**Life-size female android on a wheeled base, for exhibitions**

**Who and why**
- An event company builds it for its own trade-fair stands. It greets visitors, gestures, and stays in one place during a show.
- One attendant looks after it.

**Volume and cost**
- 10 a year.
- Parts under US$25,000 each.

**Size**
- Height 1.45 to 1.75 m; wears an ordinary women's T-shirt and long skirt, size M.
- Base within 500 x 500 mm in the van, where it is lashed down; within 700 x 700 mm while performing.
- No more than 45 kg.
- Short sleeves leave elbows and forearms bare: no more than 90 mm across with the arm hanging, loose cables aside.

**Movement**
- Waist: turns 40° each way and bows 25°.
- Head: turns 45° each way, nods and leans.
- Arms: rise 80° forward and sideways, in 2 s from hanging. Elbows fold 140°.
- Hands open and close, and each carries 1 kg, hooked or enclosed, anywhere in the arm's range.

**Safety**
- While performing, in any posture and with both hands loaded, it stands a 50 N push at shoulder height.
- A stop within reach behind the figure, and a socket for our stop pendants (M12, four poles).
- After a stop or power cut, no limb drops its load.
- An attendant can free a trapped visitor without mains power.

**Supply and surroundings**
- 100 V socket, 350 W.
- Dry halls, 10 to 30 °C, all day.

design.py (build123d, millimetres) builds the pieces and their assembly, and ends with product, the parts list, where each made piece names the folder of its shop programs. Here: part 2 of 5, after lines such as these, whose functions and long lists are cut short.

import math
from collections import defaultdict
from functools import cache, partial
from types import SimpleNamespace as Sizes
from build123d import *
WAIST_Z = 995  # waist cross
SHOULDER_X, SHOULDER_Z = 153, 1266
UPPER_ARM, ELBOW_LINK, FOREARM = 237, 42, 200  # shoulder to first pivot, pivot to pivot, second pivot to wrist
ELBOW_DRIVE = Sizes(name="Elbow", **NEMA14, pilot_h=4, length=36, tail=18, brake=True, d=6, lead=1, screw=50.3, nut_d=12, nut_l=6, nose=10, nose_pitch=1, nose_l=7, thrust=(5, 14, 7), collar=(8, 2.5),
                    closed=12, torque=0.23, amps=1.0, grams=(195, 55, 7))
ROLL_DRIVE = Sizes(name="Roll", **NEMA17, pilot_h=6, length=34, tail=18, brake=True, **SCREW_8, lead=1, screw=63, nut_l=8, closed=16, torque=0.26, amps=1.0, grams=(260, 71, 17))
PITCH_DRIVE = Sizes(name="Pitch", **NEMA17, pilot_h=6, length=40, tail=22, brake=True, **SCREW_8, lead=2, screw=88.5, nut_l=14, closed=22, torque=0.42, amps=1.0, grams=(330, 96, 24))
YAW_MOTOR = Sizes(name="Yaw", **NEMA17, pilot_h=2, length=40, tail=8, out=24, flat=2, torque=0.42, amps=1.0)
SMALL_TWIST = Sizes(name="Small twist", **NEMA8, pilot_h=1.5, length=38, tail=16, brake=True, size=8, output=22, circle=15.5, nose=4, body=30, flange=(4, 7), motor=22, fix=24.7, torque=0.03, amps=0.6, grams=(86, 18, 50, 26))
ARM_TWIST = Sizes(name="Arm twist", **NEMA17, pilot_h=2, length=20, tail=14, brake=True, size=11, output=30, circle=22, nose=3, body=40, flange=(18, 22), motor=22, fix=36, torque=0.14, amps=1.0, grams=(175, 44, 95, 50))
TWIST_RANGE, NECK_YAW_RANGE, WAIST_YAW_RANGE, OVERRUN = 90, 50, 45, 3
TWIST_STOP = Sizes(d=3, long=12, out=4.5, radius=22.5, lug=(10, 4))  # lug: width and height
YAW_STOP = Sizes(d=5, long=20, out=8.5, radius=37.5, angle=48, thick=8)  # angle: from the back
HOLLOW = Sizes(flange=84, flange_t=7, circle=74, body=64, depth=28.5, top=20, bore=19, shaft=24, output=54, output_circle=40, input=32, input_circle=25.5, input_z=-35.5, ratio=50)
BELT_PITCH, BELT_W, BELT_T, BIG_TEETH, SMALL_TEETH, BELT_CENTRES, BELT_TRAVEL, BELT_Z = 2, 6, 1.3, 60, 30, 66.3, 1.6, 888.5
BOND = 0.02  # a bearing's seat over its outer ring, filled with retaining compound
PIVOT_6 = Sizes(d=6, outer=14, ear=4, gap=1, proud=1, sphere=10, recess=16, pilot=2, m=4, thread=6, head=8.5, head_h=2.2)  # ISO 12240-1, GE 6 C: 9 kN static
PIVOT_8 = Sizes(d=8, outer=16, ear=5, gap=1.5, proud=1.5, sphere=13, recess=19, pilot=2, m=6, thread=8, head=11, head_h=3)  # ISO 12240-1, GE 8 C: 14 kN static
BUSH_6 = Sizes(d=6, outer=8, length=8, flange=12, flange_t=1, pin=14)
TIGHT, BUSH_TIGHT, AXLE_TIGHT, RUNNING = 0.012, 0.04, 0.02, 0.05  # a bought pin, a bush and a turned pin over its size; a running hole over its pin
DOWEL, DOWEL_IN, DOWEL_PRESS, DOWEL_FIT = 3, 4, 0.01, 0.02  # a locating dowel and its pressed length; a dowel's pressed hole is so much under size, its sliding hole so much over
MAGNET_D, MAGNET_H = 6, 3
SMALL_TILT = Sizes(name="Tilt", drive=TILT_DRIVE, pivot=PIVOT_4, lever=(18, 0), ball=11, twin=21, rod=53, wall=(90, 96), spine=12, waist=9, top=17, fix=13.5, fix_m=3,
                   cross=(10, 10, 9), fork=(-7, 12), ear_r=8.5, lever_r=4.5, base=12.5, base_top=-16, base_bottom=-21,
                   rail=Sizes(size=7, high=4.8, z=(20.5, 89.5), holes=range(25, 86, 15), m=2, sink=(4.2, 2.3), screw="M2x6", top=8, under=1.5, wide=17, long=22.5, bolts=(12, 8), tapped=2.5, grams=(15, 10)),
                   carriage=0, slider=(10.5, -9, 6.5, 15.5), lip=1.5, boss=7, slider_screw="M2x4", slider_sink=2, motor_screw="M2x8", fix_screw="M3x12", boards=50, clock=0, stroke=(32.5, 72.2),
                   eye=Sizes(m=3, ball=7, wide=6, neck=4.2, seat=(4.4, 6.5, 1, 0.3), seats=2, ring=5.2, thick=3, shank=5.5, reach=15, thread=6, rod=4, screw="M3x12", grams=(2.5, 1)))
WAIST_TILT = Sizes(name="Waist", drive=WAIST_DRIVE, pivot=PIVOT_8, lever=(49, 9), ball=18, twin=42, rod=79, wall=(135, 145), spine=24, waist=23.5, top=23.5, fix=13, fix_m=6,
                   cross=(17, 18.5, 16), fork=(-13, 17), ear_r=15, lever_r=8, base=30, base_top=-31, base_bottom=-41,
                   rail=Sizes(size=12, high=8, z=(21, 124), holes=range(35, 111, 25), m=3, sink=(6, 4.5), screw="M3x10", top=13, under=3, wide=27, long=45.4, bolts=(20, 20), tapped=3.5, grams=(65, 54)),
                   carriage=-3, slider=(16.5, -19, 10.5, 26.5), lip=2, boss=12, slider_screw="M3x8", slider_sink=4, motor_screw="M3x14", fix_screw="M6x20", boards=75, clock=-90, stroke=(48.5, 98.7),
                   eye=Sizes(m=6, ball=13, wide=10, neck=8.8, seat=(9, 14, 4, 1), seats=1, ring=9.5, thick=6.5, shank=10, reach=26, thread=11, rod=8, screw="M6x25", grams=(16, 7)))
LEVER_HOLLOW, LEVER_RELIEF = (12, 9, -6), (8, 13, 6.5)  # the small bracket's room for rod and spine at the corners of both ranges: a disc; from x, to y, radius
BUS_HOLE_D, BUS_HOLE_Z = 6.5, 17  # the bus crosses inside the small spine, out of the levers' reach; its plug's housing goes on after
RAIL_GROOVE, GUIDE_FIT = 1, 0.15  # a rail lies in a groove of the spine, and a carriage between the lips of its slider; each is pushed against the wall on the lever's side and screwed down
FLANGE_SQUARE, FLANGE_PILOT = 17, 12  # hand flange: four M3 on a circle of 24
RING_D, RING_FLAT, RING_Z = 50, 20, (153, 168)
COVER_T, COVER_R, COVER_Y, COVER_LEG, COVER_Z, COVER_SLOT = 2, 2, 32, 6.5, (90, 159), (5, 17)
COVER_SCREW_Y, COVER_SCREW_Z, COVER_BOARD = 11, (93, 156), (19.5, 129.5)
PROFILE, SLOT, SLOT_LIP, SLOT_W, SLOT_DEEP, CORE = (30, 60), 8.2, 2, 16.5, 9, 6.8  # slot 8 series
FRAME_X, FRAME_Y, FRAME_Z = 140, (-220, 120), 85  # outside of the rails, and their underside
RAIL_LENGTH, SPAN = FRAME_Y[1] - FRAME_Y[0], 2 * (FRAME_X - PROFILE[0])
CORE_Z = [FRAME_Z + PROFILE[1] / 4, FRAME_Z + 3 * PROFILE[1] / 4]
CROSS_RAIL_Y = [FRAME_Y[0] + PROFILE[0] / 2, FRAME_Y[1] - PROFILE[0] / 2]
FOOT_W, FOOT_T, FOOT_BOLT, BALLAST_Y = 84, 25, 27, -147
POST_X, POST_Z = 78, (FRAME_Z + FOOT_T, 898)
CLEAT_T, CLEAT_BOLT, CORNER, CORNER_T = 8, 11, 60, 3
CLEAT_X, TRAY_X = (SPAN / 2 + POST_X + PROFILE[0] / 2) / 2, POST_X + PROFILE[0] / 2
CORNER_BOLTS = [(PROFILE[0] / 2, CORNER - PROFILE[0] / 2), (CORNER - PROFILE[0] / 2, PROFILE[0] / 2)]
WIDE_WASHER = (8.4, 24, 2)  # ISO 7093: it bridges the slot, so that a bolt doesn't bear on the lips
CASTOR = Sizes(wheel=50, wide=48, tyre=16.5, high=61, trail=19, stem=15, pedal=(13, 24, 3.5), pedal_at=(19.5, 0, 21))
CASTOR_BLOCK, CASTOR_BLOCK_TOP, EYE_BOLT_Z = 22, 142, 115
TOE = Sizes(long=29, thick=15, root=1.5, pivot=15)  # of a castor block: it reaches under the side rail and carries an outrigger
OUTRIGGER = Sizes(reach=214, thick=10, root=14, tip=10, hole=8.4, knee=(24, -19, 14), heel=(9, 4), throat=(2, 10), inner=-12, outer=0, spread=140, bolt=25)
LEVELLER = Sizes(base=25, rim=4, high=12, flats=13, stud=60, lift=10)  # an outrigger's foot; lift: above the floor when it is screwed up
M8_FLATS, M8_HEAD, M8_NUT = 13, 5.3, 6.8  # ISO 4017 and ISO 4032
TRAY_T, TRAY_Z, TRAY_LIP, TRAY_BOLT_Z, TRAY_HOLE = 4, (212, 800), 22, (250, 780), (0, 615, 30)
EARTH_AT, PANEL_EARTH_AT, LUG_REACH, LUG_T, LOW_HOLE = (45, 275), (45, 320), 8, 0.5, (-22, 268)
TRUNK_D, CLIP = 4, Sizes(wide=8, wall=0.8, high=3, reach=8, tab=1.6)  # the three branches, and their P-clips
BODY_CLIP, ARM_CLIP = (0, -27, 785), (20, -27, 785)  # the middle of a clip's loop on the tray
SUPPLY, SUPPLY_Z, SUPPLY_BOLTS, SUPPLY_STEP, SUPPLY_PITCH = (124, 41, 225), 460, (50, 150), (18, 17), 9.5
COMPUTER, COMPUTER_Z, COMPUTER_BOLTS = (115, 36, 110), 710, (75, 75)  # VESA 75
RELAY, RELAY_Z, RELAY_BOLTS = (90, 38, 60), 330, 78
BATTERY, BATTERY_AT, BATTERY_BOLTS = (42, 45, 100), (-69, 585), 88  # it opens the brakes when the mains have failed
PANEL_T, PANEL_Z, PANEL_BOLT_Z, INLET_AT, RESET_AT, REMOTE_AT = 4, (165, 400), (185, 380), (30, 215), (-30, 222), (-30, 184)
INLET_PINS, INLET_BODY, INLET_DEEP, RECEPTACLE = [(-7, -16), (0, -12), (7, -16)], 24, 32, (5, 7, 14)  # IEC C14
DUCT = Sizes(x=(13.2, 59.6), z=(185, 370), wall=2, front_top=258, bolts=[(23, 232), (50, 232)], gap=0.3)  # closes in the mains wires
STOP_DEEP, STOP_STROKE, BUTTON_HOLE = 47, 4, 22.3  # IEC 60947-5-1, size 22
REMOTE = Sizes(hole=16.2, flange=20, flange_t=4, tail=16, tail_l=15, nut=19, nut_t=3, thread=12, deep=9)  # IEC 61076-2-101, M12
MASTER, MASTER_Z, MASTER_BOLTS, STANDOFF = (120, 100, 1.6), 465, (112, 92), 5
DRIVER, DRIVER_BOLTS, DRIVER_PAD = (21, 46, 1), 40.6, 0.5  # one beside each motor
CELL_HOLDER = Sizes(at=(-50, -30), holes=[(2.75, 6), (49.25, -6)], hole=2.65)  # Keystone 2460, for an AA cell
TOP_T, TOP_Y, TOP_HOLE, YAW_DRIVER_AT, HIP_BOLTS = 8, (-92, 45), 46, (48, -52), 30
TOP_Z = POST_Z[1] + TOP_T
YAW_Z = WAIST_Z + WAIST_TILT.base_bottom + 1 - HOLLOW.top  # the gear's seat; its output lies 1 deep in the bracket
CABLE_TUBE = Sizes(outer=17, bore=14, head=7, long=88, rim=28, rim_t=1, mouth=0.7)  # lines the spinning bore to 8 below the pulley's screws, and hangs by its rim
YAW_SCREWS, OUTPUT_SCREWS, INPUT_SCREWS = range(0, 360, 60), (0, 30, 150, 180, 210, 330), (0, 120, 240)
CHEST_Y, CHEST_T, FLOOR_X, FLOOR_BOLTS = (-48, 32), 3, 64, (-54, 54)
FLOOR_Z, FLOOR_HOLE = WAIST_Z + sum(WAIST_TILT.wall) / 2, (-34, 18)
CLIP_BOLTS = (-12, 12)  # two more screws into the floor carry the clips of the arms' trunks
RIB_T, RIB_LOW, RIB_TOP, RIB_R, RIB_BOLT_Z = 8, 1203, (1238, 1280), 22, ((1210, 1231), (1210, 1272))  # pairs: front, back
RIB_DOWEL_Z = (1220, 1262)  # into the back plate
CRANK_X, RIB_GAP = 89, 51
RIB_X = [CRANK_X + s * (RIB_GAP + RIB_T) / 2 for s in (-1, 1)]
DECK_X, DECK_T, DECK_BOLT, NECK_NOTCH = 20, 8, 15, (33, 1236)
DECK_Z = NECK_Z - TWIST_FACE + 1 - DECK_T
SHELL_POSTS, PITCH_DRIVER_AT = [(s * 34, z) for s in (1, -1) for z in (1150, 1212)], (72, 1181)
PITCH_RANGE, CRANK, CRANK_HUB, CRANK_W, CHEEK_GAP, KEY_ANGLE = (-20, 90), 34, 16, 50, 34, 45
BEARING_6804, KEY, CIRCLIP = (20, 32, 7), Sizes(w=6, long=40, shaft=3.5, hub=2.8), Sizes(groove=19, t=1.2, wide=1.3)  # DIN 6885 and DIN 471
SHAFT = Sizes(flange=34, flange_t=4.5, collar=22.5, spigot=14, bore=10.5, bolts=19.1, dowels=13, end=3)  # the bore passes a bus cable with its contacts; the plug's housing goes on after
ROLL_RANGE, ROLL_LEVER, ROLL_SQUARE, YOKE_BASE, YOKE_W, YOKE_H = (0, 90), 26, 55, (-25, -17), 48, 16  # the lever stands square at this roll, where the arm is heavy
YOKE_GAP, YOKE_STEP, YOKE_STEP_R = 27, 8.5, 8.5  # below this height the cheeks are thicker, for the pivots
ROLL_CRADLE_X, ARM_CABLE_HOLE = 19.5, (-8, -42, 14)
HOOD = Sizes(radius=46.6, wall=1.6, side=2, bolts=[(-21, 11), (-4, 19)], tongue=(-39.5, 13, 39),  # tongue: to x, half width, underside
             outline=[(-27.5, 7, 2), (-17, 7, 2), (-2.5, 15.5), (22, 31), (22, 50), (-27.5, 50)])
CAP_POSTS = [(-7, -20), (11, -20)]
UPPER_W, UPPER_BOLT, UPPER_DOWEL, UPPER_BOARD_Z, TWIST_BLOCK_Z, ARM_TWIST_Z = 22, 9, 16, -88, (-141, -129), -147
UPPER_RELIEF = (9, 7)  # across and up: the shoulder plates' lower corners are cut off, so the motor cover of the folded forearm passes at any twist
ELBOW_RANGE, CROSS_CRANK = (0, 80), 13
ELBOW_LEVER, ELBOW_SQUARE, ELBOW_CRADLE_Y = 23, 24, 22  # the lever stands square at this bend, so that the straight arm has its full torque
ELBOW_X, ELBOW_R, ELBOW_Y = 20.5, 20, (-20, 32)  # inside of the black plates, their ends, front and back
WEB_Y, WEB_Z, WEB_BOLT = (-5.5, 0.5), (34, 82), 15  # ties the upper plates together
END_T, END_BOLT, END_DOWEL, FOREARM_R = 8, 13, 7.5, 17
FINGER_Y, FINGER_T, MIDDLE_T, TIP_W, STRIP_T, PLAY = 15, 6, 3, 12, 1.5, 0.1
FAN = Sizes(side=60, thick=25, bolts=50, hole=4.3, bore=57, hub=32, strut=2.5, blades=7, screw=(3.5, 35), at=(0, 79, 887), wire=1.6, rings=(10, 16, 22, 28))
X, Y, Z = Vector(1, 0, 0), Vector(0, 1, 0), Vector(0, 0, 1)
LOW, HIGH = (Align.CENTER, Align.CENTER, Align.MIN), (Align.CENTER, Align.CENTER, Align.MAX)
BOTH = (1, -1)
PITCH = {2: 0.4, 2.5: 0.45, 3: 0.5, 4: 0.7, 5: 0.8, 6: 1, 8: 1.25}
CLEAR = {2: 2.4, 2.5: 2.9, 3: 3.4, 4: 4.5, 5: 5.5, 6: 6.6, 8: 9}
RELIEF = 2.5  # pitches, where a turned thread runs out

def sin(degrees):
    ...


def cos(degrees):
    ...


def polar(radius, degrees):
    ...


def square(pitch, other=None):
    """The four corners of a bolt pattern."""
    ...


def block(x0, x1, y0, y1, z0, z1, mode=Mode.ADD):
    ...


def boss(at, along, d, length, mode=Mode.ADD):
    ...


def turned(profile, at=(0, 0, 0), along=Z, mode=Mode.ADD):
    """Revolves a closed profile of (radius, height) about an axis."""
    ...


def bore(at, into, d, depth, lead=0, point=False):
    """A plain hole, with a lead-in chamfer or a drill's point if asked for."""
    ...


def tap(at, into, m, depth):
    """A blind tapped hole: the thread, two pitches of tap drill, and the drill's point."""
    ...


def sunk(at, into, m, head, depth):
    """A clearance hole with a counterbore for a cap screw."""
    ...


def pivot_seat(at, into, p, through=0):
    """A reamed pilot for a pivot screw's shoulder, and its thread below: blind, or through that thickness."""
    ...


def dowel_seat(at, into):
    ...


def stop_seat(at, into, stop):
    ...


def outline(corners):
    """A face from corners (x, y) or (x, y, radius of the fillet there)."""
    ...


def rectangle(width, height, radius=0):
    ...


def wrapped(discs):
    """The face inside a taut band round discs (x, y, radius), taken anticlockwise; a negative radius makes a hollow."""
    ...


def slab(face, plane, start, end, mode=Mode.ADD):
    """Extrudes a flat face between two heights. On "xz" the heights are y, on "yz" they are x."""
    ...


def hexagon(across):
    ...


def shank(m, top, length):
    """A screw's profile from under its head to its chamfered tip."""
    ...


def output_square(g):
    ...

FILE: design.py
def link_ball(t):
    e = t.eye
    with BuildPart() as ball:
        Sphere(e.ball / 2, rotation=(90, 0, 0))
        boss((0, -e.wide / 2, 0), Y, e.neck, e.wide)
        boss((0, -e.wide / 2, 0), Y, 2 * e.ball, e.wide, Mode.INTERSECT)
        bore((0, -e.wide, 0), Y, e.m + 0.05, 2 * e.wide)
    return ball.part


def make_castor_stem():
    with BuildPart() as stem:
        turned([(0, CASTOR.stem), (3, CASTOR.stem), (4, CASTOR.stem - 1), (4, -25.5), (0, -25.5)])
        slab(hexagon(13), "xy", -3, 0)
    return stem.part


def castor_axle():
    return Vector(CASTOR.trail, 0, CASTOR.wheel / 2 - CASTOR.high)


def make_castor_hood():
    c, axle, gap = CASTOR, castor_axle(), CASTOR.wide - 2 * CASTOR.tyre
    with BuildPart() as hood:
        boss(axle - Y * (c.wide / 2 - 0.5), Y, c.wheel + 6, c.wide - 1)
        with Locations(Location(axle, (0, -35, 0))):
            Box(99, 99, 99, align=HIGH, mode=Mode.SUBTRACT)
        boss((0, 0, -3.2), -Z, gap + 3, c.wheel / 2)
        boss(axle - Y * gap / 2, Y, 0.6 * c.wheel, gap)
        with Locations(axle + c.pedal_at):
            Box(*c.pedal)
        for s in BOTH:
            bore(axle + Y * (s * gap / 2), Y * s, c.wheel + 2, c.tyre)
        boss(axle - Y * (c.wide / 2 - 4), Y, 6, c.wide - 8)
        bore((0, 0, 0), -Z, 8.2, 25.7)
    return hood.part


def make_castor_wheel():
    r, w = CASTOR.wheel / 2, CASTOR.tyre - 0.3
    with BuildPart() as wheel:
        turned([(3.1, 0), (r - 2, 0), (r, 2), (r, w - 2), (r - 2, w), (r - 7, w), (r - 7, w - 1.5), (6, w - 1.5), (6, w), (0, w), (0, w - 3.9), (3.1, w - 3.9)])
    return wheel.part


def make_levelling_foot():
    """Its sole lies on z = 0. The plastic base and its steel stud are drawn as one"""
    f, r = LEVELLER, LEVELLER.base / 2
    with BuildPart() as foot:
        turned([(0, 0), (r - 0.5, 0), (r, 0.5), (r, f.rim - 1), (r - 1, f.rim), *[(x, -z) for x, z in shank(8, -f.rim, f.high + f.stud - f.rim)]])
        slab(hexagon(f.flats), "xy", f.rim, f.high)
    return foot.part


def make_clamp_bolt():
    with BuildPart() as bolt:
        turned([(0, 0), *shank(8, 0, OUTRIGGER.bolt)])
        slab(hexagon(M8_FLATS), "xy", 0, M8_HEAD)
    return bolt.part


def make_lock_nut():
    with BuildPart() as nut:
        slab(hexagon(M8_FLATS), "xy", 0, M8_NUT)
        bore((0, 0, 0), Z, 8, M8_NUT)
    return nut.part


def make_eye_bolt():
    with BuildPart() as eye:
        turned([(0, 3), (7, 3), (7, 0), *shank(6, 0, 10)])
        with Locations(Location((0, 0, 13), (90, 0, 0))):
            Torus(9.5, 2.5)
    return eye.part


def make_slot_nut():
    """Its shoulders bear on the slot's lips at z = 0; the slot runs along x."""
    with BuildPart() as nut:
        slab(outline([(-7, 0), (-7, -2.5), (-4, -5.5), (4, -5.5), (7, -2.5), (7, 0), (3.9, 0), (3.9, 1), (-3.9, 1), (-3.9, 0)]), "yz", -8, 8)
        bore((0, 0, 1), -Z, 6, 7)
    return nut.part


def make_supply():
    """Its base lies on y = 0, with the terminals at the lower end."""
    w, t, h = SUPPLY
    with BuildPart() as supply:
        block(-w / 2, w / 2, 0, t, -h / 2, h / 2)
        block(-w / 2 + 2, w / 2 - 2, SUPPLY_STEP[0], t, -h / 2, SUPPLY_STEP[1] - h / 2, Mode.SUBTRACT)
        for x in (SUPPLY_PITCH * (k - 4.5) for k in range(10)):  # barriers between nine terminals
            block(x - 0.5, x + 0.5, SUPPLY_STEP[0], SUPPLY_STEP[0] + 8, 2 - h / 2, SUPPLY_STEP[1] - h / 2)
        block(-4.5 * SUPPLY_PITCH, 4.5 * SUPPLY_PITCH, SUPPLY_STEP[0] + 8, SUPPLY_STEP[0] + 9.5, 2 - h / 2, SUPPLY_STEP[1] - h / 2)  # their clip-on cover
        bore((0, t, 60), -Y, 58, 2)  # fan
        for x, z in square(*SUPPLY_BOLTS):
            bore((x, 0, z), Y, 4, 5.5)
    return supply.part


def make_computer():
    w, t, h = COMPUTER
    with BuildPart() as case:
        slab(rectangle(w, h, 8), "xz", -t, 0)
        for k in range(-5, 6):  # cooling ribs
            block(9 * k - 2, 9 * k + 2, -t, 3 - t, -h, h, Mode.SUBTRACT)
        for x in (-30, 0, 30):  # power, USB and network sockets
            block(x - 7, x + 7, -22, -14, -h / 2, 8 - h / 2, Mode.SUBTRACT)
        for x, z in square(*COMPUTER_BOLTS):
            bore((x, 0, z), -Y, 4, 6)
    return case.part


def make_relay():
    w, t, h = RELAY
    with BuildPart() as relay:
        block(-w / 2, w / 2, -3, 0, -h / 2, h / 2)
        block(14 - w / 2, w / 2 - 14, -t, 0, 10 - h / 2, h / 2 - 10)
        block(14 - w / 2, w / 2 - 14, -20, 0, -h / 2, h / 2)  # terminals
        for s in BOTH:
            bore((s * RELAY_BOLTS / 2, 0, 0), -Y, CLEAR[4], 3)
    return relay.part


def make_battery():
    w, t, h = BATTERY
    with BuildPart() as battery:
        block(-w / 2, w / 2, -3, 0, -h / 2, h / 2)
        slab(rectangle(w, h - 24, 3), "xz", -t, 0)
        for s in BOTH:
            bore((0, 0, s * BATTERY_BOLTS / 2), -Y, CLEAR[4], 3)
    return battery.part


def make_inlet():
    """IEC C14 with switch and fuse, for a cut-out of 27.5 x 47.5; its flange seats on z = 0."""
    with BuildPart() as inlet:
        slab(wrapped([(20, 0, 5), (12.5, 22.7, 3), (-12.5, 22.7, 3), (-20, 0, 5), (-12.5, -22.7, 3), (12.5, -22.7, 3)]), "xy", 0, 3)
        slab(rectangle(27, 47, 2), "xy", -INLET_BODY, 0)
        slab(outline([(-12, -22), (12, -22), (12, -11), (7, -6), (-7, -6), (-12, -11)]), "xy", -14, 3, Mode.SUBTRACT)
        for x, y in INLET_PINS:
            block(x - 1, x + 1, y - 2, y + 2, -INLET_DEEP, 0)
        block(-10, 10, 8, 20, 3, 6)
        for s in BOTH:
            bore((s * 20, 0, 0), Z, CLEAR[3], 3)
    return inlet.part


def make_receptacle():
    """From the foot of its tab."""
    w, t, long = RECEPTACLE
    with BuildPart() as sleeve:
        slab(rectangle(w, t, 1), "xy", -long, 0)
        block(-0.98, 0.98, -2, 2, INLET_BODY - INLET_DEEP, 0, Mode.SUBTRACT)  # its sprung contact
        bore((0, 0, -long), Z, 3, 3)
    return sleeve.part


def make_stop_body():
    with BuildPart() as body:
        turned([(0, 11 - STOP_STROKE), (11.05, 11 - STOP_STROKE), (11.05, 14), (14.7, 14), (14.7, 0), (11, 0), (11, -14), (10, -14), (10, -STOP_DEEP), (0, -STOP_DEEP)])
    return body.part


def make_stop_head():
    with BuildPart() as head:
        turned([(0, 39), (12, 38), (18, 35), (20, 31), (20, 24), (11, 20), (11, 11), (0, 11)])
    return head.part


def make_reset_head():
    with BuildPart() as head:
        turned([(0, 15.5), (10.5, 15.5), (11, 15), (11, 11), (0, 11)])
    return head.part


def make_remote_socket():
    r = REMOTE
    with BuildPart() as socket:
        turned([(0, r.flange_t), (r.flange / 2, r.flange_t), (r.flange / 2, 0), *shank(r.tail, 0, r.tail_l)])
        bore((0, 0, r.flange_t), -Z, r.thread, r.deep)
    return socket.part


def make_remote_nut():
    with BuildPart() as nut:
        slab(hexagon(REMOTE.nut), "xy", -REMOTE.nut_t, 0)
        bore((0, 0, 0), -Z, REMOTE.tail, REMOTE.nut_t)
    return nut.part


def make_bridging_plug():
    with BuildPart() as plug:
        turned([(0, 28), (5, 28), (6, 10), (7.5, 10), (7.5, 0), *shank(REMOTE.thread, 0, REMOTE.deep - 1)])
    return plug.part


def make_fan_frame():
    f = FAN
    with BuildPart() as frame:
        slab(rectangle(f.side, f.side, 4), "xy", 0, f.thick)
        bore((0, 0, 0), Z, f.bore, f.thick)
        boss((0, 0, f.thick), -Z, f.hub, f.strut)
        with Locations((0, 0, f.thick)), PolarLocations((f.hub + f.bore) / 4, 3):
            Box((f.bore - f.hub) / 2 + 1, 4, f.strut, align=HIGH)
        for x, y in square(f.bolts):
            bore((x, y, 0), Z, f.hole, f.thick)
    return frame.part


def make_fan_rotor():
    f, high = FAN, FAN.thick - FAN.strut - 0.6
    with BuildPart() as rotor:
        boss((0, 0, 0.5), Z, f.hub, high)
        with Locations((0, 0, 0.5 + high / 2)), PolarLocations((f.hub + f.bore) / 4 - 1.8, f.blades):
            Box((f.bore - f.hub) / 2, 14, 0.8, rotation=(40, 0, 0))
    return rotor.part


def make_fan_guard():
    """Its round wires are drawn flat"""
    f = FAN
    with BuildPart() as guard:
        for r in f.rings:
            turned([(r - f.wire / 2, 0), (r + f.wire / 2, 0), (r + f.wire / 2, f.wire), (r - f.wire / 2, f.wire)])
        with PolarLocations(0, 2, 45, 180):
            Box(f.bolts * math.sqrt(2), f.wire, f.wire, align=LOW)
        for x, y in square(f.bolts):
            boss((x, y, 0), Z, f.hole + 2 * f.wire, f.wire)
            bore((x, y, 0), Z, f.hole, f.wire)
    return guard.part


def make_tapping_screw():
    d, length = FAN.screw
    with BuildPart() as screw:
        turned([(0, 2.9), (2.3, 2.9), (3.3, 1.9), (3.3, 0), *shank(d, 0, length)])
        slab(hexagon(2.5), "xy", 1.3, 2.9, Mode.SUBTRACT)
    return screw.part


def make_stop_nut():
    with BuildPart() as nut:
        slab(hexagon(27), "xy", -6, 0)
        bore((0, 0, 0), -Z, 22, 6)
    return nut.part


def make_spacer():
    with BuildPart() as spacer:
        turned([(1.6, 0), (3, 0), (3, STANDOFF), (1.6, STANDOFF)])
    return spacer.part


def make_wide_washer():
    hole, outside, t = WIDE_WASHER
    with BuildPart() as washer:
        turned([(hole / 2, 0), (outside / 2, 0), (outside / 2, t), (hole / 2, t)])
    return washer.part


def make_cable_clip():
    """Its screw stands on the origin; the cable runs along y."""
    c, loop = CLIP, Vector(-CLIP.reach, -CLIP.wide / 2, CLIP.high)
    with BuildPart() as clip:
        block(-c.reach, c.wide / 2, -c.wide / 2, c.wide / 2, 0, c.tab)
        boss(loop, Y, TRUNK_D + 2 * c.wall, c.wide)
        bore(loop, Y, TRUNK_D, c.wide)
        bore((0, 0, 0), Z, CLEAR[4], c.tab)
    return clip.part


def make_lock_washer():
    with BuildPart() as washer:
        slab(outline([polar(r, angle + turn) for angle in range(0, 360, 45) for r, turn in ((3, -14), (4, -10), (4, 10), (3, 14))]), "xy", 0, LUG_T)
        bore((0, 0, 0), Z, 4.3, LUG_T)
    return washer.part


def make_earth_lug():
    with BuildPart() as lug:
        Cylinder(4, LUG_T, align=LOW)
        slab(rectangle(2 * LUG_REACH, 4, 1), "xy", 0, LUG_T)
        bore((0, 0, 0), Z, 4.3, LUG_T)
    return lug.part


def make_grommet():
    r, lip = TRAY_HOLE[2] / 2, 1.5
    with BuildPart() as grommet:
        turned([(r - 3, -lip), (r + lip, -lip), (r + lip, 0), (r, 0), (r, TRAY_T), (r + lip, TRAY_T), (r + lip, TRAY_T + lip), (r - 3, TRAY_T + lip)])
    return grommet.part


def make_magnet():
    with BuildPart() as magnet:
        Cylinder(MAGNET_D / 2, MAGNET_H, align=LOW)
    return magnet.part


# ================================================================ stand
def profile_section():
    """The slotted section: six slots, two cores and a hollow between them."""
    w, h = PROFILE
    slot = outline([(-SLOT / 2, 1), (-SLOT / 2, -SLOT_LIP), (-SLOT_W / 2, -SLOT_LIP), (-SLOT_W / 2, -4.5), (-4, -SLOT_DEEP), (4, -SLOT_DEEP), (SLOT_W / 2, -4.5), (SLOT_W / 2, -SLOT_LIP), (SLOT / 2, -SLOT_LIP), (SLOT / 2, 1)])
    hollow = outline([(-12.5, -4.2), (-8.5, -4.2), (-4, -8.7), (4, -8.7), (8.5, -4.2), (12.5, -4.2), (12.5, 4.2), (8.5, 4.2), (4, 8.7), (-4, 8.7), (-8.5, 4.2), (-12.5, 4.2)])
    with BuildSketch(mode=Mode.PRIVATE) as section:
        RectangleRounded(w, h, 2)
        add(hollow, mode=Mode.SUBTRACT)
        for s in BOTH:
            with Locations((0, s * h / 4)):
                Circle(CORE / 2, mode=Mode.SUBTRACT)
            for angle in (90, -90, 90 - 90 * s):
                add(Pos(0, s * h / 4) * Rot(0, 0, angle) * Pos(0, w / 2) * slot, mode=Mode.SUBTRACT)
    return section.sketch.face()


def tapped_profile(length):
    with BuildPart() as bar:
        slab(profile_section(), "xy", 0, length)
        for s in BOTH:
            bore((0, s * PROFILE[1] / 4, 0), Z, 8, 22)
            bore((0, s * PROFILE[1] / 4, length), -Z, 8, 22)
    return bar.part


def make_cross_rail():
    return tapped_profile(SPAN)


def make_post():
    return tapped_profile(POST_Z[1] - POST_Z[0])


def rail_bolts():
    """Where bolts cross a side rail: y and z."""
    return ([(y, z) for y in CROSS_RAIL_Y for z in CORE_Z], [(s * FOOT_BOLT, CORE_Z[0]) for s in BOTH] + [(BALLAST_Y + s * FOOT_BOLT, z) for s in BOTH for z in CORE_Z])


def make_side_rail():
    with BuildPart() as bar:
        slab(profile_section(), "xy", 0, RAIL_LENGTH)
        for y, z in sum(rail_bolts(), []):
            bore((-PROFILE[0] / 2, z - sum(CORE_Z) / 2, FRAME_Y[1] - y), X, CLEAR[8], PROFILE[0])
    return bar.part

def base_plate(carries_posts):
    with BuildPart() as plate:
        slab(rectangle(SPAN, FOOT_W, 3), "xy", 0, FOOT_T)
        for s in BOTH:
            for k in BOTH:
                tap((s * SPAN / 2, k * FOOT_BOLT, CORE_Z[0] - FRAME_Z), X * -s, 8, 12)
                if carries_posts:
                    bore((s * POST_X, k * PROFILE[1] / 4, 0), Z, CLEAR[8], FOOT_T)
                    tap((s * CLEAT_X, k * CLEAT_BOLT, FOOT_T), -Z, 6, 10)
    return plate.part


def make_foot_plate():
    return base_plate(True)


def make_ballast():
    return base_plate(False)


def make_cleat():
    with BuildPart() as cleat:
        slab(rectangle(SPAN - 2 * CLEAT_X - 0.4, FOOT_W, 2), "xy", 0, CLEAT_T)
        for k in BOTH:
            bore((0, k * CLEAT_BOLT, 0), Z, CLEAR[6], CLEAT_T)
    return cleat.part


def make_corner_plate():
    w = PROFILE[0]
    with BuildPart() as plate:
        slab(outline([(0, 0, 2), (CORNER, 0, 2), (CORNER, w, 2), (w, w, 4), (w, CORNER, 2), (0, CORNER, 2)]), "xy", 0, CORNER_T)
        for x, y in CORNER_BOLTS:
            bore((x, y, 0), Z, CLEAR[6], CORNER_T)
    return plate.part


def make_castor_block():
    """The rail lies at x = 0, the castor's collar at z = 0."""
    w, ledge, r = CASTOR_BLOCK, FRAME_Z - CASTOR.high, TOE.root
    with BuildPart() as post:
        slab(Pos(0, (CASTOR_BLOCK_TOP - CASTOR.high) / 2) * rectangle(w, CASTOR_BLOCK_TOP - CASTOR.high, 3), "yz", 0, w)
        slab(outline([(-TOE.long, ledge - TOE.thick), (w, ledge - TOE.thick), (w, ledge + 2 * r), (0, ledge + 2 * r), (0, ledge, r), (-TOE.long, ledge)]), "xz", -w / 2, w / 2)
        bore((-TOE.pivot, 0, ledge), -Z, 8, TOE.thick)
        for z in CORE_Z:
            sunk((w, 0, z - CASTOR.high), -X, 8, 8.5, w)
        tap((w, 0, EYE_BOLT_Z - CASTOR.high), -X, 6, 11.5)
        tap((w / 2, 0, 0), Z, 8, CASTOR.stem + 2)
    return post.part


def make_outrigger():
    """From its pivot along x. It bends round the castor block: folded, its heel meets the block's face, and spread, its throat meets the block's corner."""
    o, (side, heel_r), (past, throat_r) = OUTRIGGER, OUTRIGGER.heel, OUTRIGGER.throat
    heel = Vector(heel_r - TOE.pivot, -side).rotate(Axis.Z, -o.inner)
    corner = Vector(-TOE.pivot, CASTOR_BLOCK / 2).rotate(Axis.Z, -o.spread)
    edge = corner.normalized().rotate(Axis.Z, -math.degrees(math.asin(o.root / corner.length)))
    throat = corner + edge * past + Z.cross(edge) * throat_r
    with BuildPart() as outrigger:
        slab(wrapped([(0, 0, o.root), (heel.X, heel.Y, heel_r), o.knee, (o.reach, 0, o.tip), (throat.X, throat.Y, -throat_r)]), "xy", -o.thick / 2, o.thick / 2)
        for s in BOTH:
            bore((0, 0, s * o.thick / 2), Z * -s, o.hole, o.thick, lead=0.4)
        bore((o.reach, 0, o.thick / 2), -Z, 8, o.thick)
    return outrigger.part


TRAY_CLIPS = [BODY_CLIP, *[(s * ARM_CLIP[0], *ARM_CLIP[1:]) for s in BOTH]]


def make_tray():
    """Its back lies on the posts at y = 0; heights are from the floor."""
    low, t = TRAY_Z[0], TRAY_T
    with BuildPart() as tray:
        slab(outline([(0, TRAY_Z[1]), (-t, TRAY_Z[1]), (-t, low + t, t), (-TRAY_LIP, low + t), (-TRAY_LIP, low), (0, low, 2 * t)]), "yz", -TRAY_X, TRAY_X)
        for d, spots in ((CLEAR[6], [(s * POST_X, z) for s in BOTH for z in TRAY_BOLT_Z]), (CLEAR[4], [(x, z + SUPPLY_Z) for x, z in square(*SUPPLY_BOLTS)]),
                         (CLEAR[4], [(x, z + COMPUTER_Z) for x, z in square(*COMPUTER_BOLTS)]), (4, [(s * RELAY_BOLTS / 2, RELAY_Z) for s in BOTH]),
                         (4, [(BATTERY_AT[0], BATTERY_AT[1] + s * BATTERY_BOLTS / 2) for s in BOTH]),
                         (3, [(x, z + MASTER_Z) for x, z in square(*MASTER_BOLTS)]), (4, [EARTH_AT, *DUCT.bolts, *[(x + CLIP.reach, z) for x, _, z in TRAY_CLIPS]]),
                         (TRAY_HOLE[2], [TRAY_HOLE[:2], LOW_HOLE])):
            for x, z in spots:
                bore((x, 0, z), -Y, d, t)
    return tray.part


def make_rear_panel():
    with BuildPart() as panel:
        slab(Pos(0, sum(PANEL_Z) / 2) * rectangle(2 * TRAY_X, PANEL_Z[1] - PANEL_Z[0], 4), "xz", 0, PANEL_T)
        slab(Pos(INLET_AT) * rectangle(27.5, 47.5, 1.5), "xz", 0, PANEL_T, Mode.SUBTRACT)  # IEC C14 with switch
        for d, (x, z) in ((BUTTON_HOLE, RESET_AT), (REMOTE.hole, REMOTE_AT), (4, PANEL_EARTH_AT)):
            bore((x, 0, z), Y, d, PANEL_T)
        for s in BOTH:
            bore((INLET_AT[0] + s * 20, 0, INLET_AT[1]), Y, 3, PANEL_T)
            for z in PANEL_BOLT_Z:
                bore((s * POST_X, 0, z), Y, CLEAR[6], PANEL_T)
    return panel.part


def make_mains_duct():
    """It stands on the tray's back at y = 0, and reaches over the supply's mains terminals; the rear panel closes it."""
    (x0, x1), (low, high), wall, gap = DUCT.x, DUCT.z, DUCT.wall, DUCT.gap
    deep, end, (shelf, step) = PROFILE[1] - gap, SUPPLY_Z - SUPPLY[2] / 2 - gap, SUPPLY_STEP
    with BuildPart() as duct:
        block(x0, x1, 0, deep, low, high)
        block(x0 + wall, x1 - wall, wall, deep, low + wall, high - wall, Mode.SUBTRACT)
        block(x0 + wall, x1 - wall, 0, wall, DUCT.front_top, high, Mode.SUBTRACT)
        for reach, thick, start in ((x1, shelf, end), (x0 + wall, shelf + 9.5, end + 2), (x1, SUPPLY[1], end + step)):
            block(x0, reach, 0, thick + gap, start, high, Mode.SUBTRACT)
        for x, z in DUCT.bolts:
            bore((x, 0, z), Y, CLEAR[4], wall)
    return duct.part


def board_bolts(x=0, y=0):
    return [(x, y + s * DRIVER_BOLTS / 2) for s in BOTH]


def motor_slots():
    """For the yaw motor's pilot and screws: x, y and width."""
    return [(0, 0, YAW_MOTOR.pilot + 0.4), *[(x, y, 3.6) for x, y in square(YAW_MOTOR.bolts)]]


def top_outline():
    front, back = TOP_Y
    return outline([(-TRAY_X, back, 14), (-TRAY_X, -40, 14), (-45, front, 8), (45, front, 8), (TRAY_X, -40, 14), (TRAY_X, back, 14)])


def make_top_plate():
    front, back = TOP_Y
    with BuildPart() as plate:
        slab(top_outline(), "xy", 0, TOP_T)
        bore((0, 0, 0), Z, TOP_HOLE, TOP_T)
        for x, y, w in motor_slots():  # to tension the belt
            slab(wrapped([(x, y - BELT_CENTRES + s * BELT_TRAVEL / 2, w / 2) for s in BOTH]), "xy", 0, TOP_T, Mode.SUBTRACT)
        for x, y in square(2 * POST_X, PROFILE[1] / 2):
            bore((x, y, 0), Z, CLEAR[8], TOP_T)
        for angle in YAW_SCREWS:
            bore((*polar(HOLLOW.circle / 2, angle), 0), Z, 3, TOP_T)
        for x, y in board_bolts(*YAW_DRIVER_AT):
            tap((x, y, 0), Z, 2, 4)
        for s in BOTH:
            tap((s * HIP_BOLTS, front, TOP_T / 2), Y, 3, 7)
            tap((s * HIP_BOLTS, back, TOP_T / 2), -Y, 3, 7)
    return plate.part


def make_waist_housing():
    h, high = HOLLOW, YAW_Z - TOP_Z
    with BuildPart() as ring:
        turned([(h.body / 2, 0), (h.flange / 2, 0), (h.flange / 2, high), (h.body / 2 + 0.6, high), (h.body / 2, high - 0.6)])
        for angle in YAW_SCREWS:
            bore((*polar(h.circle / 2, angle), 0), Z, CLEAR[3], high)
    return ring.part


YAW_STOP_MID, YAW_STOP_HALF = 90 + YAW_STOP.angle, WAIST_YAW_RANGE + OVERRUN
YAW_STOP_SCREWS = [angle for angle in YAW_SCREWS if abs(angle - YAW_STOP_MID) > YAW_STOP_HALF]


def make_yaw_stop():
    """An open ring on the gear's flange: the dowel of the waist bracket swings between its ends"""
    h, s = HOLLOW, YAW_STOP
    ends = [(YAW_STOP_MID + k * YAW_STOP_HALF, k) for k in (-1, 1)]
    with BuildPart() as ring:
        turned([(h.body / 2 + 0.3, 0), (h.flange / 2, 0), (h.flange / 2, s.thick), (h.body / 2 + 0.3, s.thick)])
        first, last = [[turn((r, k * s.d / 2), angle) for r in (h.body / 4, h.flange)] for angle, k in ends]
        slab(outline([(p.X, p.Y) for p in (*first, *last[::-1])]), "xy", 0, s.thick, Mode.SUBTRACT)
        for angle in YAW_STOP_SCREWS:
            bore((*polar(h.circle / 2, angle), 0), Z, CLEAR[3], s.thick)
    return ring.part


def make_cable_tube():
    c, seat = CABLE_TUBE, (HOLLOW.shaft + 1) / 2 + 0.03
    with BuildPart() as tube:
        turned([(c.bore / 2, c.rim_t - 1.5), (c.bore / 2 + 1.5, c.rim_t), (c.rim / 2, c.rim_t), (c.rim / 2, 0), (seat, 0), (seat, 0.5 - c.head), (seat - 0.5, -c.head), (c.outer / 2, -c.head), (c.outer / 2, -c.long),
                (c.bore / 2 + c.mouth, -c.long), (c.bore / 2, c.mouth - c.long)])
    return tube.part


def driver_outline(thick):
    with BuildPart() as board:
        slab(rectangle(*DRIVER[:2], 1), "xy", 0, thick)
        for x, y in board_bolts():
            bore((x, y, 0), Z, 2.2, thick)
    return board.part


def make_driver_board():
    return driver_outline(DRIVER[2])


def make_driver_pad():
    return driver_outline(DRIVER_PAD)


def make_master_board():
    with BuildPart() as board:
        slab(rectangle(*MASTER[:2], 2), "xy", 0, MASTER[2])
        for x, y in square(*MASTER_BOLTS):
            bore((x, y, 0), Z, 3.2, MASTER[2])
        for x, y in CELL_HOLDER.holes:
            bore((CELL_HOLDER.at[0] + x, CELL_HOLDER.at[1] + y, 0), Z, CELL_HOLDER.hole, MASTER[2])
    return board.part


# ================================================================ tilt modules
def fork_x(t):
    """Inside and outside of the spine's ears."""
    return t.cross[0] + t.pivot.gap, t.cross[0] + t.pivot.gap + t.pivot.ear


def rail_y(t):
    return t.spine / 2 - RAIL_GROOVE


def lever_ball(t, side):
    return Vector(t.lever[0], side * t.twin, t.lever[1])


def slider_y(t):
    """A slider's seat on its carriage, and the face that its ball's cone stands on."""
    return rail_y(t) + t.rail.top, t.twin - t.eye.wide / 2 - t.eye.seat[2]


def spine(t):
    (inside, outside), (tip, crotch), top, p = fork_x(t), t.fork, t.wall[0], t.pivot
    neck = [(outside, crotch + 6), (t.waist, crotch + 12, 4), (t.waist, top - 14, 4), (t.top, top - 9)] if t.waist < outside else []
    half, groove = [(inside, crotch, 3), (inside, tip), (outside, tip), *neck, (t.top, top)], t.rail.size + GUIDE_FIT
    with BuildPart() as bar:
        slab(outline([*half, *[(-x, *rest) for x, *rest in half[::-1]]]), "xz", -t.spine / 2, t.spine / 2)
        for s in BOTH:
            block(-groove / 2, groove / 2, s * rail_y(t), s * t.spine, tip, top, Mode.SUBTRACT)
            for z in t.rail.holes:
                if t is SMALL_TILT:  # right through
                    bore((0, s * rail_y(t), z), Y * -s, t.rail.m, 2 * rail_y(t))
                else:
                    tap((0, s * rail_y(t), z), Y * -s, t.rail.m, 2.5 * t.rail.m)
            bore((s * outside, 0, 0), X * -s, p.outer + BOND, p.ear, lead=0.3)
            tap((s * t.fix, 0, top), -Z, t.fix_m, t.wall[1] - t.wall[0] + 2 * PITCH[t.fix_m])
            for _, z in board_bolts(0, t.boards):
                tap((s * t.waist, 0, z), X * -s, 2, 4)
        if t is SMALL_TILT:
            bore((-outside, 0, BUS_HOLE_Z), X, BUS_HOLE_D, 2 * outside)
    return bar.part


def motor_seats(t):
    """Bores and bolt holes of both tilt motors, and of the spine, in a wall from z = 0."""
    m, thick = t.drive, t.wall[1] - t.wall[0]
    for s in BOTH:
        bore((0, s * t.twin, thick), -Z, m.pilot, thick, lead=0.3)
        bore((s * t.fix, 0, 0), Z, CLEAR[t.fix_m], thick)
        for x, y in square(m.bolts):
            bore((x, y + s * t.twin, 0), Z, CLEAR[m.m], thick)


def make_motor_wall():
    t = SMALL_TILT
    with BuildPart() as wall:
        slab(rectangle(2 * RING_FLAT, 2 * COVER_Y, 2.5), "xy", 0, t.wall[1] - t.wall[0])
        motor_seats(t)
        for x, y in square(2 * RING_FLAT, 2 * COVER_SCREW_Y):
            tap((x, y, COVER_SCREW_Z[0] - t.wall[0]), (-x, 0, 0), 2.5, 5)
    return wall.part


def make_chest_floor():
    t = WAIST_TILT
    thick = t.wall[1] - t.wall[0]
    with BuildPart() as wall:
        slab(Pos(sum(CHEST_Y) / 2, 0) * rectangle(CHEST_Y[1] - CHEST_Y[0], 2 * FLOOR_X, 2), "xy", 0, thick)
        motor_seats(t)
        bore((FLOOR_HOLE[0], 0, 0), Z, FLOOR_HOLE[1], thick)
        for y in FLOOR_BOLTS:
            tap((CHEST_Y[0], y, thick / 2), X, 4, 8.5)
        for y in (*FLOOR_BOLTS, *CLIP_BOLTS):
            tap((CHEST_Y[1], y, thick / 2), -X, 4, 8.5)
    return wall.part


def slider(t, side):
    """From the height of its ball. The two sliders of a module are mirror images."""
    half, low, step, high = t.slider
    (seat, face), channel = slider_y(t), t.rail.wide + GUIDE_FIT
    span = lambda a, b: sorted((side * a, side * b))
    with BuildPart() as body:
        slab(wrapped([(1 - half, low + 1, 1), (half - 1, low + 1, 1), (t.ball, 0, t.lever_r), (half - 1, high - 1, 1), (1 - half, high - 1, 1)]), "xz", *span(seat - t.lip, face))
        block(-channel / 2, channel / 2, *span(0, seat), low, high, Mode.SUBTRACT)
        slab(Pos(0, (step + high) / 2) * rectangle(2 * half, high - step, 1), "xz", *span(face, t.twin + t.boss))
        bore((0, side * t.twin, high), -Z, t.drive.nose, high - step)
        bore((t.ball, side * face, 0), Y * -side, t.eye.m, face - seat + t.lip)
        for x, z in square(*t.rail.bolts):
            sunk((x, side * face, z + t.carriage), Y * -side, t.rail.m, t.slider_sink, face - seat)
    return body.part


def cross(t):
    a, b, w = t.cross
    half = [(a, -w / 2), (a, w / 2), (w / 2, w / 2, 3), (w / 2, b), (-w / 2, b), (-w / 2, w / 2, 3)]
    with BuildPart() as piece:
        slab(outline([*half, *[(-x, -y, *rest) for x, y, *rest in half]]), "xy", -w / 2, w / 2)
        for s in BOTH:
            pivot_seat((s * a, 0, 0), X * -s, t.pivot)
            pivot_seat((0, s * b, 0), Y * -s, t.pivot)
    return piece.part


def bracket(t):
    """The fork on the far side of the cross, with a lever for each push rod."""
    inside, outside, p = t.cross[1] + t.pivot.gap, slider_y(t)[1], t.pivot
    with BuildPart() as fork:
        slab(wrapped([(-t.base, t.base_bottom, 0), (t.base, t.base_bottom, 0), (*t.lever, t.lever_r), *[LEVER_HOLLOW] * (t is SMALL_TILT), (0, 0, t.ear_r), (1 - t.base, t.base_top, 1)]), "xz", -outside, outside)
        block(-99, 99, -inside, inside, t.base_top, 99, Mode.SUBTRACT)
        for s in BOTH:
            bore((0, s * outside, 0), Y * -s, p.recess, outside - inside - p.ear)
            bore((0, s * (inside + p.ear), 0), Y * -s, p.outer + BOND, p.ear, lead=0.3)
            bore((t.lever[0], s * outside, t.lever[1]), Y * -s, t.eye.m, outside - inside)
        thick = t.base_top - t.base_bottom
        if t is SMALL_TILT:
            start, half, radius = LEVER_RELIEF
            slab(Pos(start + 50, 0) * rectangle(100, 2 * half, radius), "xy", t.base_top, 99, Mode.SUBTRACT)
            bore((0, 0, t.base_bottom), Z, FLANGE_PILOT, thick, lead=0.3)
            for x, y in square(FLANGE_SQUARE):
                bore((x, y, t.base_bottom), Z, 3, thick)
        else:
            bore((0, 0, t.base_bottom), Z, HOLLOW.output, 1)
            bore((0, 0, t.base_bottom), Z, HOLLOW.shaft + 1, thick)
            stop_seat((*polar(YAW_STOP.radius, YAW_STOP.angle), t.base_bottom), Z, YAW_STOP)
            for angle in OUTPUT_SCREWS:
                bore((*polar(HOLLOW.output_circle / 2, angle), t.base_bottom), Z, CLEAR[3], thick)
    return fork.part


def push_rod(t):
    """Threaded at both ends, with a relief before each shoulder."""
    e = t.eye
    body, root, relief = t.rod / 2 - e.reach, e.m / 2 - 0.7 * PITCH[e.m], RELIEF * PITCH[e.m]
    half = [(0, body + e.thread), (root, body + e.thread), (e.m / 2, body + e.thread - e.m / 2 + root), (e.m / 2, body + relief), (root, body + relief), (root, body), (e.rod / 2, body)]
    with BuildPart() as rod:
        turned([*half, *[(r, -z) for r, z in half[::-1]]])
    return rod.part


def ball_seat(t):
    """From its base on the aluminium."""
    (small, base, high, rim), hole = t.eye.seat, t.eye.m + 0.1
    with BuildPart() as cone:
        turned([(hole / 2, 0), (base / 2, 0), (base / 2, rim), (small / 2, high), (hole / 2, high)])
    return cone.part


def make_twist_ring():
    g, high = SMALL_TWIST, RING_Z[1] - RING_Z[0]
    with BuildPart() as ring:
        Cylinder(RING_D / 2, high, align=LOW)
        block(-RING_FLAT, RING_FLAT, -RING_D, RING_D, 0, high, Mode.INTERSECT)
        bore((0, 0, high), -Z, g.body, high, lead=0.4)
        stop_seat((0, TWIST_STOP.radius, high), -Z, TWIST_STOP)
        for x, y in square(g.fix):
            tap((x, y, high), -Z, 2, 5.7)
        for x, y in square(2 * RING_FLAT, 2 * COVER_SCREW_Y):
            tap((x, y, COVER_SCREW_Z[1] - RING_Z[0]), (-x, 0, 0), 2.5, 5)
    return ring.part


def make_motor_cover():
    """A bent channel that ties the ring to the motor wall; it is placed from the cross."""
    x, y, t, r = RING_FLAT, COVER_Y, COVER_T, COVER_R
    with BuildPart() as cover:
        slab(outline([(x, COVER_LEG), (x + t, COVER_LEG), (x + t, y + t, r + t), (-x - t, y + t, r + t), (-x - t, COVER_LEG), (-x, COVER_LEG), (-x, y, r), (x, y, r)]), "xy", *COVER_Z)
        w, long = COVER_SLOT
        slab(wrapped([(0, sum(COVER_Z) / 2 + s * (long - w) / 2, w / 2) for s in BOTH]), "xz", y, y + t, Mode.SUBTRACT)
        for z in COVER_SCREW_Z:
            bore((-x - t, COVER_SCREW_Y, z), X, CLEAR[2.5], 2 * (x + t))
        for at_y, z in board_bolts(*COVER_BOARD):
            bore((-x, at_y, z), -X, 2, t)
    return cover.part


# ================================================================ swinging screws
def cradle(s):
    """The motor stands on top; the pivots lie along y."""
    (w, span, thick), m = s.cradle, s.drive
    with BuildPart() as plate:
        slab(rectangle(w, span, 2), "xy", -thick / 2, thick / 2)
        bore((0, 0, thick / 2), -Z, m.pilot, thick, lead=0.3)
        for x, y in square(m.bolts):
            sunk((x, y, -thick / 2), Z, m.m, s.sink, thick)
        for k in BOTH:
            if s.pivot:
                pivot_seat((0, k * span / 2, 0), Y * -k, s.pivot, through=span / 2)
            else:
                bore((0, k * span / 2, 0), Y * -k, s.pin + RUNNING, s.socket, point=True)
    return plate.part


def nut_carrier(s):
    w, span, thick = s.carrier
    with BuildPart() as carrier:
        slab(rectangle(w, span, 2), "xy", -thick / 2, thick / 2)
        bore((0, 0, -thick / 2), Z, s.drive.nose, thick)
        for k in BOTH:
            bore((0, k * span / 2, 0), Y * -k, s.pin + (-DOWEL_PRESS if s.bush else RUNNING), s.socket, point=True)
    return carrier.part


# ================================================================ chest and shoulders
def chest_plate(back):
    """It lies in its place, from y = 0."""
    wide, top, floor = RIB_X[1] + 5.5, RIB_TOP[back], WAIST_Z + WAIST_TILT.wall[0]
    half = [(FLOOR_X, floor, 3), (FLOOR_X + 14, floor + 30, 20), (wide, RIB_LOW, 6), (wide, top, 3)] + ([(NECK_NOTCH[0], top, 6), (*NECK_NOTCH, 6)] if back else [])
    holes = [(CLEAR[4], x, FLOOR_Z) for x in FLOOR_BOLTS + CLIP_BOLTS * back] + [(3, x, z) for x, z in SHELL_POSTS]
    for s in BOTH:
        holes += [(CLEAR[4], s * x, z) for x in RIB_X for z in RIB_BOLT_Z[back]] + [(CLEAR[4], s * DECK_BOLT, DECK_Z + DECK_T / 2)]
        holes += [(2, x, z) for x, z in board_bolts(s * PITCH_DRIVER_AT[0], PITCH_DRIVER_AT[1]) if back]
        holes += [(DOWEL + DOWEL_FIT, s * x, z) for x in RIB_X for z in RIB_DOWEL_Z if back]
    with BuildPart() as plate:
        slab(outline([*half, *[(-x, *rest) for x, *rest in half[::-1]]]), "xz", 0, CHEST_T)
        slab(Pos(0, 1181) * rectangle(100, 44, 10), "xz", 0, CHEST_T, Mode.SUBTRACT)  # window for the harness
        for d, x, z in holes:
            bore((x, 0, z), Y, d, CHEST_T)
    return plate.part


NECK_STOPS = [polar(TWIST_STOP.radius, s * (NECK_YAW_RANGE + OVERRUN + 2 * math.degrees(math.asin(TWIST_STOP.d / 2 / TWIST_STOP.radius)))) for s in BOTH]  # the ring's dowel meets these two


def make_neck_deck():
    with BuildPart() as deck:
        slab(Pos(0, sum(CHEST_Y) / 2) * rectangle(2 * DECK_X, CHEST_Y[1] - CHEST_Y[0], 2), "xy", 0, DECK_T)
        output_seat(SMALL_TWIST, DECK_T, -1)
        for x, y in NECK_STOPS:
            bore((x, y, 0), Z, TWIST_STOP.d - DOWEL_PRESS, DECK_T)
        for s in BOTH:
            tap((s * DECK_BOLT, CHEST_Y[0], DECK_T / 2), Y, 4, 8.5)
            tap((s * DECK_BOLT, CHEST_Y[1], DECK_T / 2), -Y, 4, 8.5)
    return deck.part


def output_seat(g, z, way):
    """A recess 1 deep for a twist gear's output, and its four screws from the other side of the block."""
    bore((0, 0, z), Z * way, g.output, 1)
    for x, y in output_square(g):
        sunk((x, y, z + way * END_T), Z * -way, 3, 3.5, END_T)


PITCH_MID, PITCH_SWING = sum(PITCH_RANGE) / 2, (PITCH_RANGE[1] - PITCH_RANGE[0]) / 2
PITCH_CRADLE = (-CRANK * cos(PITCH_SWING), -CRANK * sin(PITCH_SWING) - PITCH_DRIVE.closed)
CRANK_PIN = polar(CRANK, 180 - KEY_ANGLE + PITCH_MID)  # from the shaft, whose key points to +y


def rib(side):
    """From the shoulder axis; its bearings go in from that side."""
    (front, back), low, p = CHEST_Y, RIB_LOW - SHOULDER_Z, PIVOT_6
    face = Vector(side * RIB_T / 2, 0, 0)
    with BuildPart() as plate:
        slab(wrapped([(front, low, 0), (back, low, 0), (back - 3, RIB_TOP[1] - SHOULDER_Z - 3, 3), (0, 0, RIB_R), (front + 3, RIB_TOP[0] - SHOULDER_Z - 3, 3)]), "yz", -RIB_T / 2, RIB_T / 2)
        bore(face, X * -side, BEARING_6804[1] + BOND, BEARING_6804[2], lead=0.4)
        bore(face, X * -side, BEARING_6804[1] - 3, RIB_T)
        bore(face + Vector(0, *PITCH_CRADLE), X * -side, p.recess, RIB_T - p.ear)
        bore(Vector(side * (p.ear - RIB_T / 2), *PITCH_CRADLE), X * -side, p.outer + BOND, p.ear, lead=0.3)
        for y, way, bolts in zip(CHEST_Y, BOTH, RIB_BOLT_Z):
            for z in bolts:
                tap((0, y, z - SHOULDER_Z), Y * way, 4, 8.5)
        for z in RIB_DOWEL_Z:
            dowel_seat((0, back, z - SHOULDER_Z), -Y)
    return plate.part


SHAFT_SEAT = SHOULDER_X + YOKE_BASE[0]  # where the yoke sits on the shaft
SHAFT_GROOVE = SHAFT_SEAT - RIB_X[0] + RIB_T / 2


def make_shoulder_shaft():
    """From the yoke's seat, z toward the middle of the chest."""
    s, r, collar, end = SHAFT, BEARING_6804[0] / 2 + 0.004, SHAFT_SEAT - RIB_X[1] - RIB_T / 2, SHAFT_GROOVE + SHAFT.end
    spigot, groove = s.spigot / 2 - 0.015, CIRCLIP.groove / 2
    with BuildPart() as shaft:
        turned([(s.bore / 2, -3), (spigot - 0.5, -3), (spigot, -2.5), (spigot, 0), (s.flange / 2, 0), (s.flange / 2, s.flange_t), (s.collar / 2, s.flange_t), (s.collar / 2, collar), (r, collar),
                (r, SHAFT_GROOVE), (groove, SHAFT_GROOVE), (groove, SHAFT_GROOVE + CIRCLIP.wide), (r, SHAFT_GROOVE + CIRCLIP.wide), (r, end - 0.5), (r - 0.5, end), (s.bore / 2, end)])
        slab(wrapped([(0, SHAFT_SEAT - CRANK_X + k * (KEY.long - KEY.w) / 2, KEY.w / 2) for k in BOTH]), "xz", BEARING_6804[0] / 2 - KEY.shaft, r + 1, Mode.SUBTRACT)
        for angle in range(0, 360, 90):
            bore((*polar(s.bolts * math.sqrt(0.5), angle), 0), Z, 4, s.flange_t)
        for angle in range(KEY_ANGLE, 360, 90):  # the left and the right yoke each take their dowel in one of these
            bore((*polar(s.dowels, angle), 0), Z, DOWEL + DOWEL_FIT, s.flange_t)
    return shaft.part

def make_crank():
    b, reach = BUSH_6, RIB_GAP / 2 + RIB_T - BEARING_6804[2]
    with BuildPart() as crank:
        slab(wrapped([(0, 0, CRANK_HUB), (*CRANK_PIN, 8)]), "yz", -CRANK_W / 2, CRANK_W / 2)
        boss((-reach, 0, 0), X, 23.6, 2 * reach)  # bears on the inner rings
        block(-CHEEK_GAP / 2, CHEEK_GAP / 2, -99, -1, -99, 99, Mode.SUBTRACT)
        bore((-reach, 0, 0), X, BEARING_6804[0] + 0.02, 2 * reach)
        block(-reach, reach, 0, BEARING_6804[0] / 2 + KEY.hub, -KEY.w / 2, KEY.w / 2, Mode.SUBTRACT)
        bore((-reach, *CRANK_PIN), X, b.outer, 2 * reach)
    return crank.part


ROLL_PIN = polar(ROLL_LEVER, ROLL_SQUARE)
ROLL_CRADLE = (ROLL_CRADLE_X, ROLL_LEVER * sin(ROLL_SQUARE - ROLL_RANGE[1]) - ROLL_DRIVE.closed)


def make_shoulder_yoke():
    back, inside = YOKE_BASE
    with BuildPart() as yoke:
        slab(wrapped([(back, -YOKE_H, 0), (inside, 1 - YOKE_H, 1), (0, 0, 11), (*ROLL_PIN, 8), (back, YOKE_H, 0)]), "xz", -YOKE_W / 2, YOKE_W / 2)
        block(inside, 99, -YOKE_GAP / 2, YOKE_GAP / 2, -99, 99, Mode.SUBTRACT)
        slab(Pos(inside + 50, 0) * rectangle(100, CHEEK_GAP, YOKE_STEP_R), "xy", YOKE_STEP, 99, Mode.SUBTRACT)
        block(-99, 99, -CHEEK_GAP / 2, CHEEK_GAP / 2, YOKE_H, 99, Mode.SUBTRACT)
        for k in BOTH:
            pivot_seat((0, k * YOKE_W / 2, 0), Y * -k, PIVOT_8, through=YOKE_W / 2)
            (x, z), (cheek_x, cheek_z) = HOOD.bolts
            tap((x, k * YOKE_W / 2, z), Y * -k, 3, 5.5)
            bore((cheek_x, k * YOKE_W / 2, cheek_z), Y * -k, 3, (YOKE_W - CHEEK_GAP) / 2)
        bore((ROLL_PIN[0], -YOKE_W / 2, ROLL_PIN[1]), Y, BUSH_6.outer, YOKE_W)
        bore((back, 0, 0), X, SHAFT.spigot, inside - back, lead=0.4)
        dowel_seat((back, 0, SHAFT.dowels), X)
        for y, z in square(SHAFT.bolts):
            bore((back, y, z), X, CLEAR[4], inside - back)
    return yoke.part


def make_shoulder_hood():
    """The roof over the roll screw. It stands on the yoke, as one on the lifted arm would strike the rib"""
    h, half, (end, wide, under) = HOOD, YOKE_W / 2 + PLAY, HOOD.tongue
    with BuildPart() as hood:
        Sphere(h.radius, rotation=(90, 0, 0))
        slab(outline(h.outline), "xz", -half - h.side, half + h.side, Mode.INTERSECT)
        slab(Pos(end / 2, 0) * rectangle(-end, 2 * wide, 4), "xy", under, under + h.wall)
        with BuildPart(mode=Mode.SUBTRACT):
            Sphere(h.radius - h.wall, rotation=(90, 0, 0))
            Box(2 * h.radius, 2 * half, 2 * h.radius, mode=Mode.INTERSECT)
        for x, z in h.bolts:
            bore((x, -h.radius, z), Y, CLEAR[3], 2 * h.radius)
    return hood.part


UPPER_Y = YOKE_W / 2 + PIVOT_8.gap
UPPER_DOWEL_Z = TWIST_BLOCK_Z[1] - 4


def make_shoulder_plate():
    low, t = TWIST_BLOCK_Z[0], PIVOT_8.ear
    with BuildPart() as plate:
        foot = [(2 - UPPER_W, low + 2 + UPPER_RELIEF[1], 2), (2 - UPPER_W + UPPER_RELIEF[0], low + 2, 2)]
        slab(wrapped([*foot, *[(-x, z, r) for x, z, r in foot[::-1]], (*ROLL_CRADLE, 12), (0, 0, 14), (10 - UPPER_W, ROLL_CRADLE[1], 10)]), "xz", -t / 2, t / 2)
        for d, spots in ((ARM_CABLE_HOLE[2], [ARM_CABLE_HOLE[:2]]), (2, board_bolts(0, UPPER_BOARD_Z)), (3, CAP_POSTS), (CLEAR[4], [(s * UPPER_BOLT, sum(TWIST_BLOCK_Z) / 2) for s in BOTH]),
                         (DOWEL + DOWEL_FIT, [(s * UPPER_DOWEL, UPPER_DOWEL_Z) for s in BOTH])):
            for x, z in spots:
                bore((x, -t / 2, z), Y, d, t)
        for p, (x, z) in ((PIVOT_8, (0, 0)), (PIVOT_6, ROLL_CRADLE)):
            bore((x, -t / 2, z), Y, p.outer + BOND, t)
    return plate.part


def make_twist_block():
    g, thick = ARM_TWIST, TWIST_BLOCK_Z[1] - TWIST_BLOCK_Z[0]
    with BuildPart() as plate:
        slab(rectangle(2 * UPPER_W, 2 * UPPER_Y, 2), "xy", 0, thick)
        bore((0, 0, thick), -Z, g.body, thick, lead=0.4)
        stop_seat((0, TWIST_STOP.radius, 0), Z, TWIST_STOP)
        for x, y in square(g.fix):
            sunk((x, y, 0), Z, 3, 3.5, thick)
        for x in (UPPER_BOLT, -UPPER_BOLT):
            bore((x, -UPPER_Y, thick / 2), Y, 4, 2 * UPPER_Y)
        for x, y in square(2 * UPPER_DOWEL, 2 * UPPER_Y):
            dowel_seat((x, y, UPPER_DOWEL_Z - TWIST_BLOCK_Z[0]), (0, -y, 0))
    return plate.part


# ================================================================ elbow
def turn(point, degrees):
    """A point of a plane, turned anticlockwise about its origin."""
    return Vector(*point).rotate(Axis.Z, degrees)


def crossed_pins(a, b, crank_a, crank_b, side):
    """The pins of a link that crosses between two pivots, square to both cranks; side is where the second pin lies."""
    run = Vector(*b) - Vector(*a)
    arm = turn(run.normalized(), side * (90 + math.degrees(math.asin((crank_a + crank_b) / run.length))))
    return Vector(*a) - arm * crank_a, Vector(*b) + arm * crank_b


ELBOW_MID = sum(ELBOW_RANGE) / 2
ELBOW_PIN = polar(ELBOW_LEVER, ELBOW_SQUARE)  # y and z on the middle link
ELBOW_CRADLE = (ELBOW_CRADLE_Y, ELBOW_PIN[1] + ELBOW_DRIVE.closed)
ELBOW_TOP = UPPER_ARM + ARM_TWIST_Z + 1
CROSS_MID = crossed_pins((0, 0), (0, -ELBOW_LINK), CROSS_CRANK, CROSS_CRANK, 1)  # on the middle link, half folded
CROSS_LENGTH = (CROSS_MID[1] - CROSS_MID[0]).length
UPPER_PIN = turn(CROSS_MID[0], -ELBOW_MID)


def forearm_pin(bend):
    """Where the cross link holds the forearm's pin, on the middle link and from its second pivot."""
    to_upper = turn(UPPER_PIN, bend) + Y * ELBOW_LINK
    spread = math.acos((CROSS_CRANK ** 2 + to_upper.length ** 2 - CROSS_LENGTH ** 2) / (2 * CROSS_CRANK * to_upper.length))
    return turn(to_upper.normalized() * CROSS_CRANK, -math.degrees(spread))


def fold(bend):
    """How far the forearm turns on the middle link when that turns on the upper arm."""
    return forearm_pin(0).get_angle(forearm_pin(bend))


def end_block(g, half_y):
    """Closes a pair of elbow plates, and is bolted to a twist gear's output on z = 0."""
    with BuildPart() as plate:
        slab(rectangle(2 * ELBOW_X, 2 * half_y, 2), "xy", -1, END_T - 1)
        output_seat(g, -1, 1)
        for x, y in square(2 * ELBOW_X, 2 * END_BOLT):
            tap((x, y, END_T / 2 - 1), (-x, 0, 0), 3, 7)
        for x, y in square(2 * ELBOW_X, 2 * END_DOWEL):
            dowel_seat((x, y, END_T / 2 - 1), (-x, 0, 0))
    return plate.part


def make_elbow_block():
    return end_block(ARM_TWIST, -ELBOW_Y[0])


def make_forearm_block():
    return end_block(SMALL_TWIST, FOREARM_R)


def elbow_plate(discs, end, holes):
    """A lug stands on its end, for the stop dowel of the twist beyond."""
    t, (wide, high), face = PIVOT_6.ear, TWIST_STOP.lug, -TWIST_STOP.radius * sin(OVERRUN) - TWIST_STOP.d / 2
    with BuildPart() as plate:
        slab(wrapped(discs), "yz", -t / 2, t / 2)
        slab(Pos(face - wide / 2, end) * rectangle(wide, 2 * high, 0.5), "yz", -t / 2, t / 2)
        for d, y, z in holes:
            bore((-t / 2, y, z), X, d, t)
    return plate.part


def end_holes(z):
    """For the screws and dowels of an end block: diameter, y and z."""
    return [(d, s * y, z) for d, y in ((CLEAR[3], END_BOLT), (DOWEL + DOWEL_FIT, END_DOWEL)) for s in BOTH]


WEB_BOLTS = [(sum(WEB_Y) / 2, sum(WEB_Z) / 2 + s * WEB_BOLT) for s in BOTH]
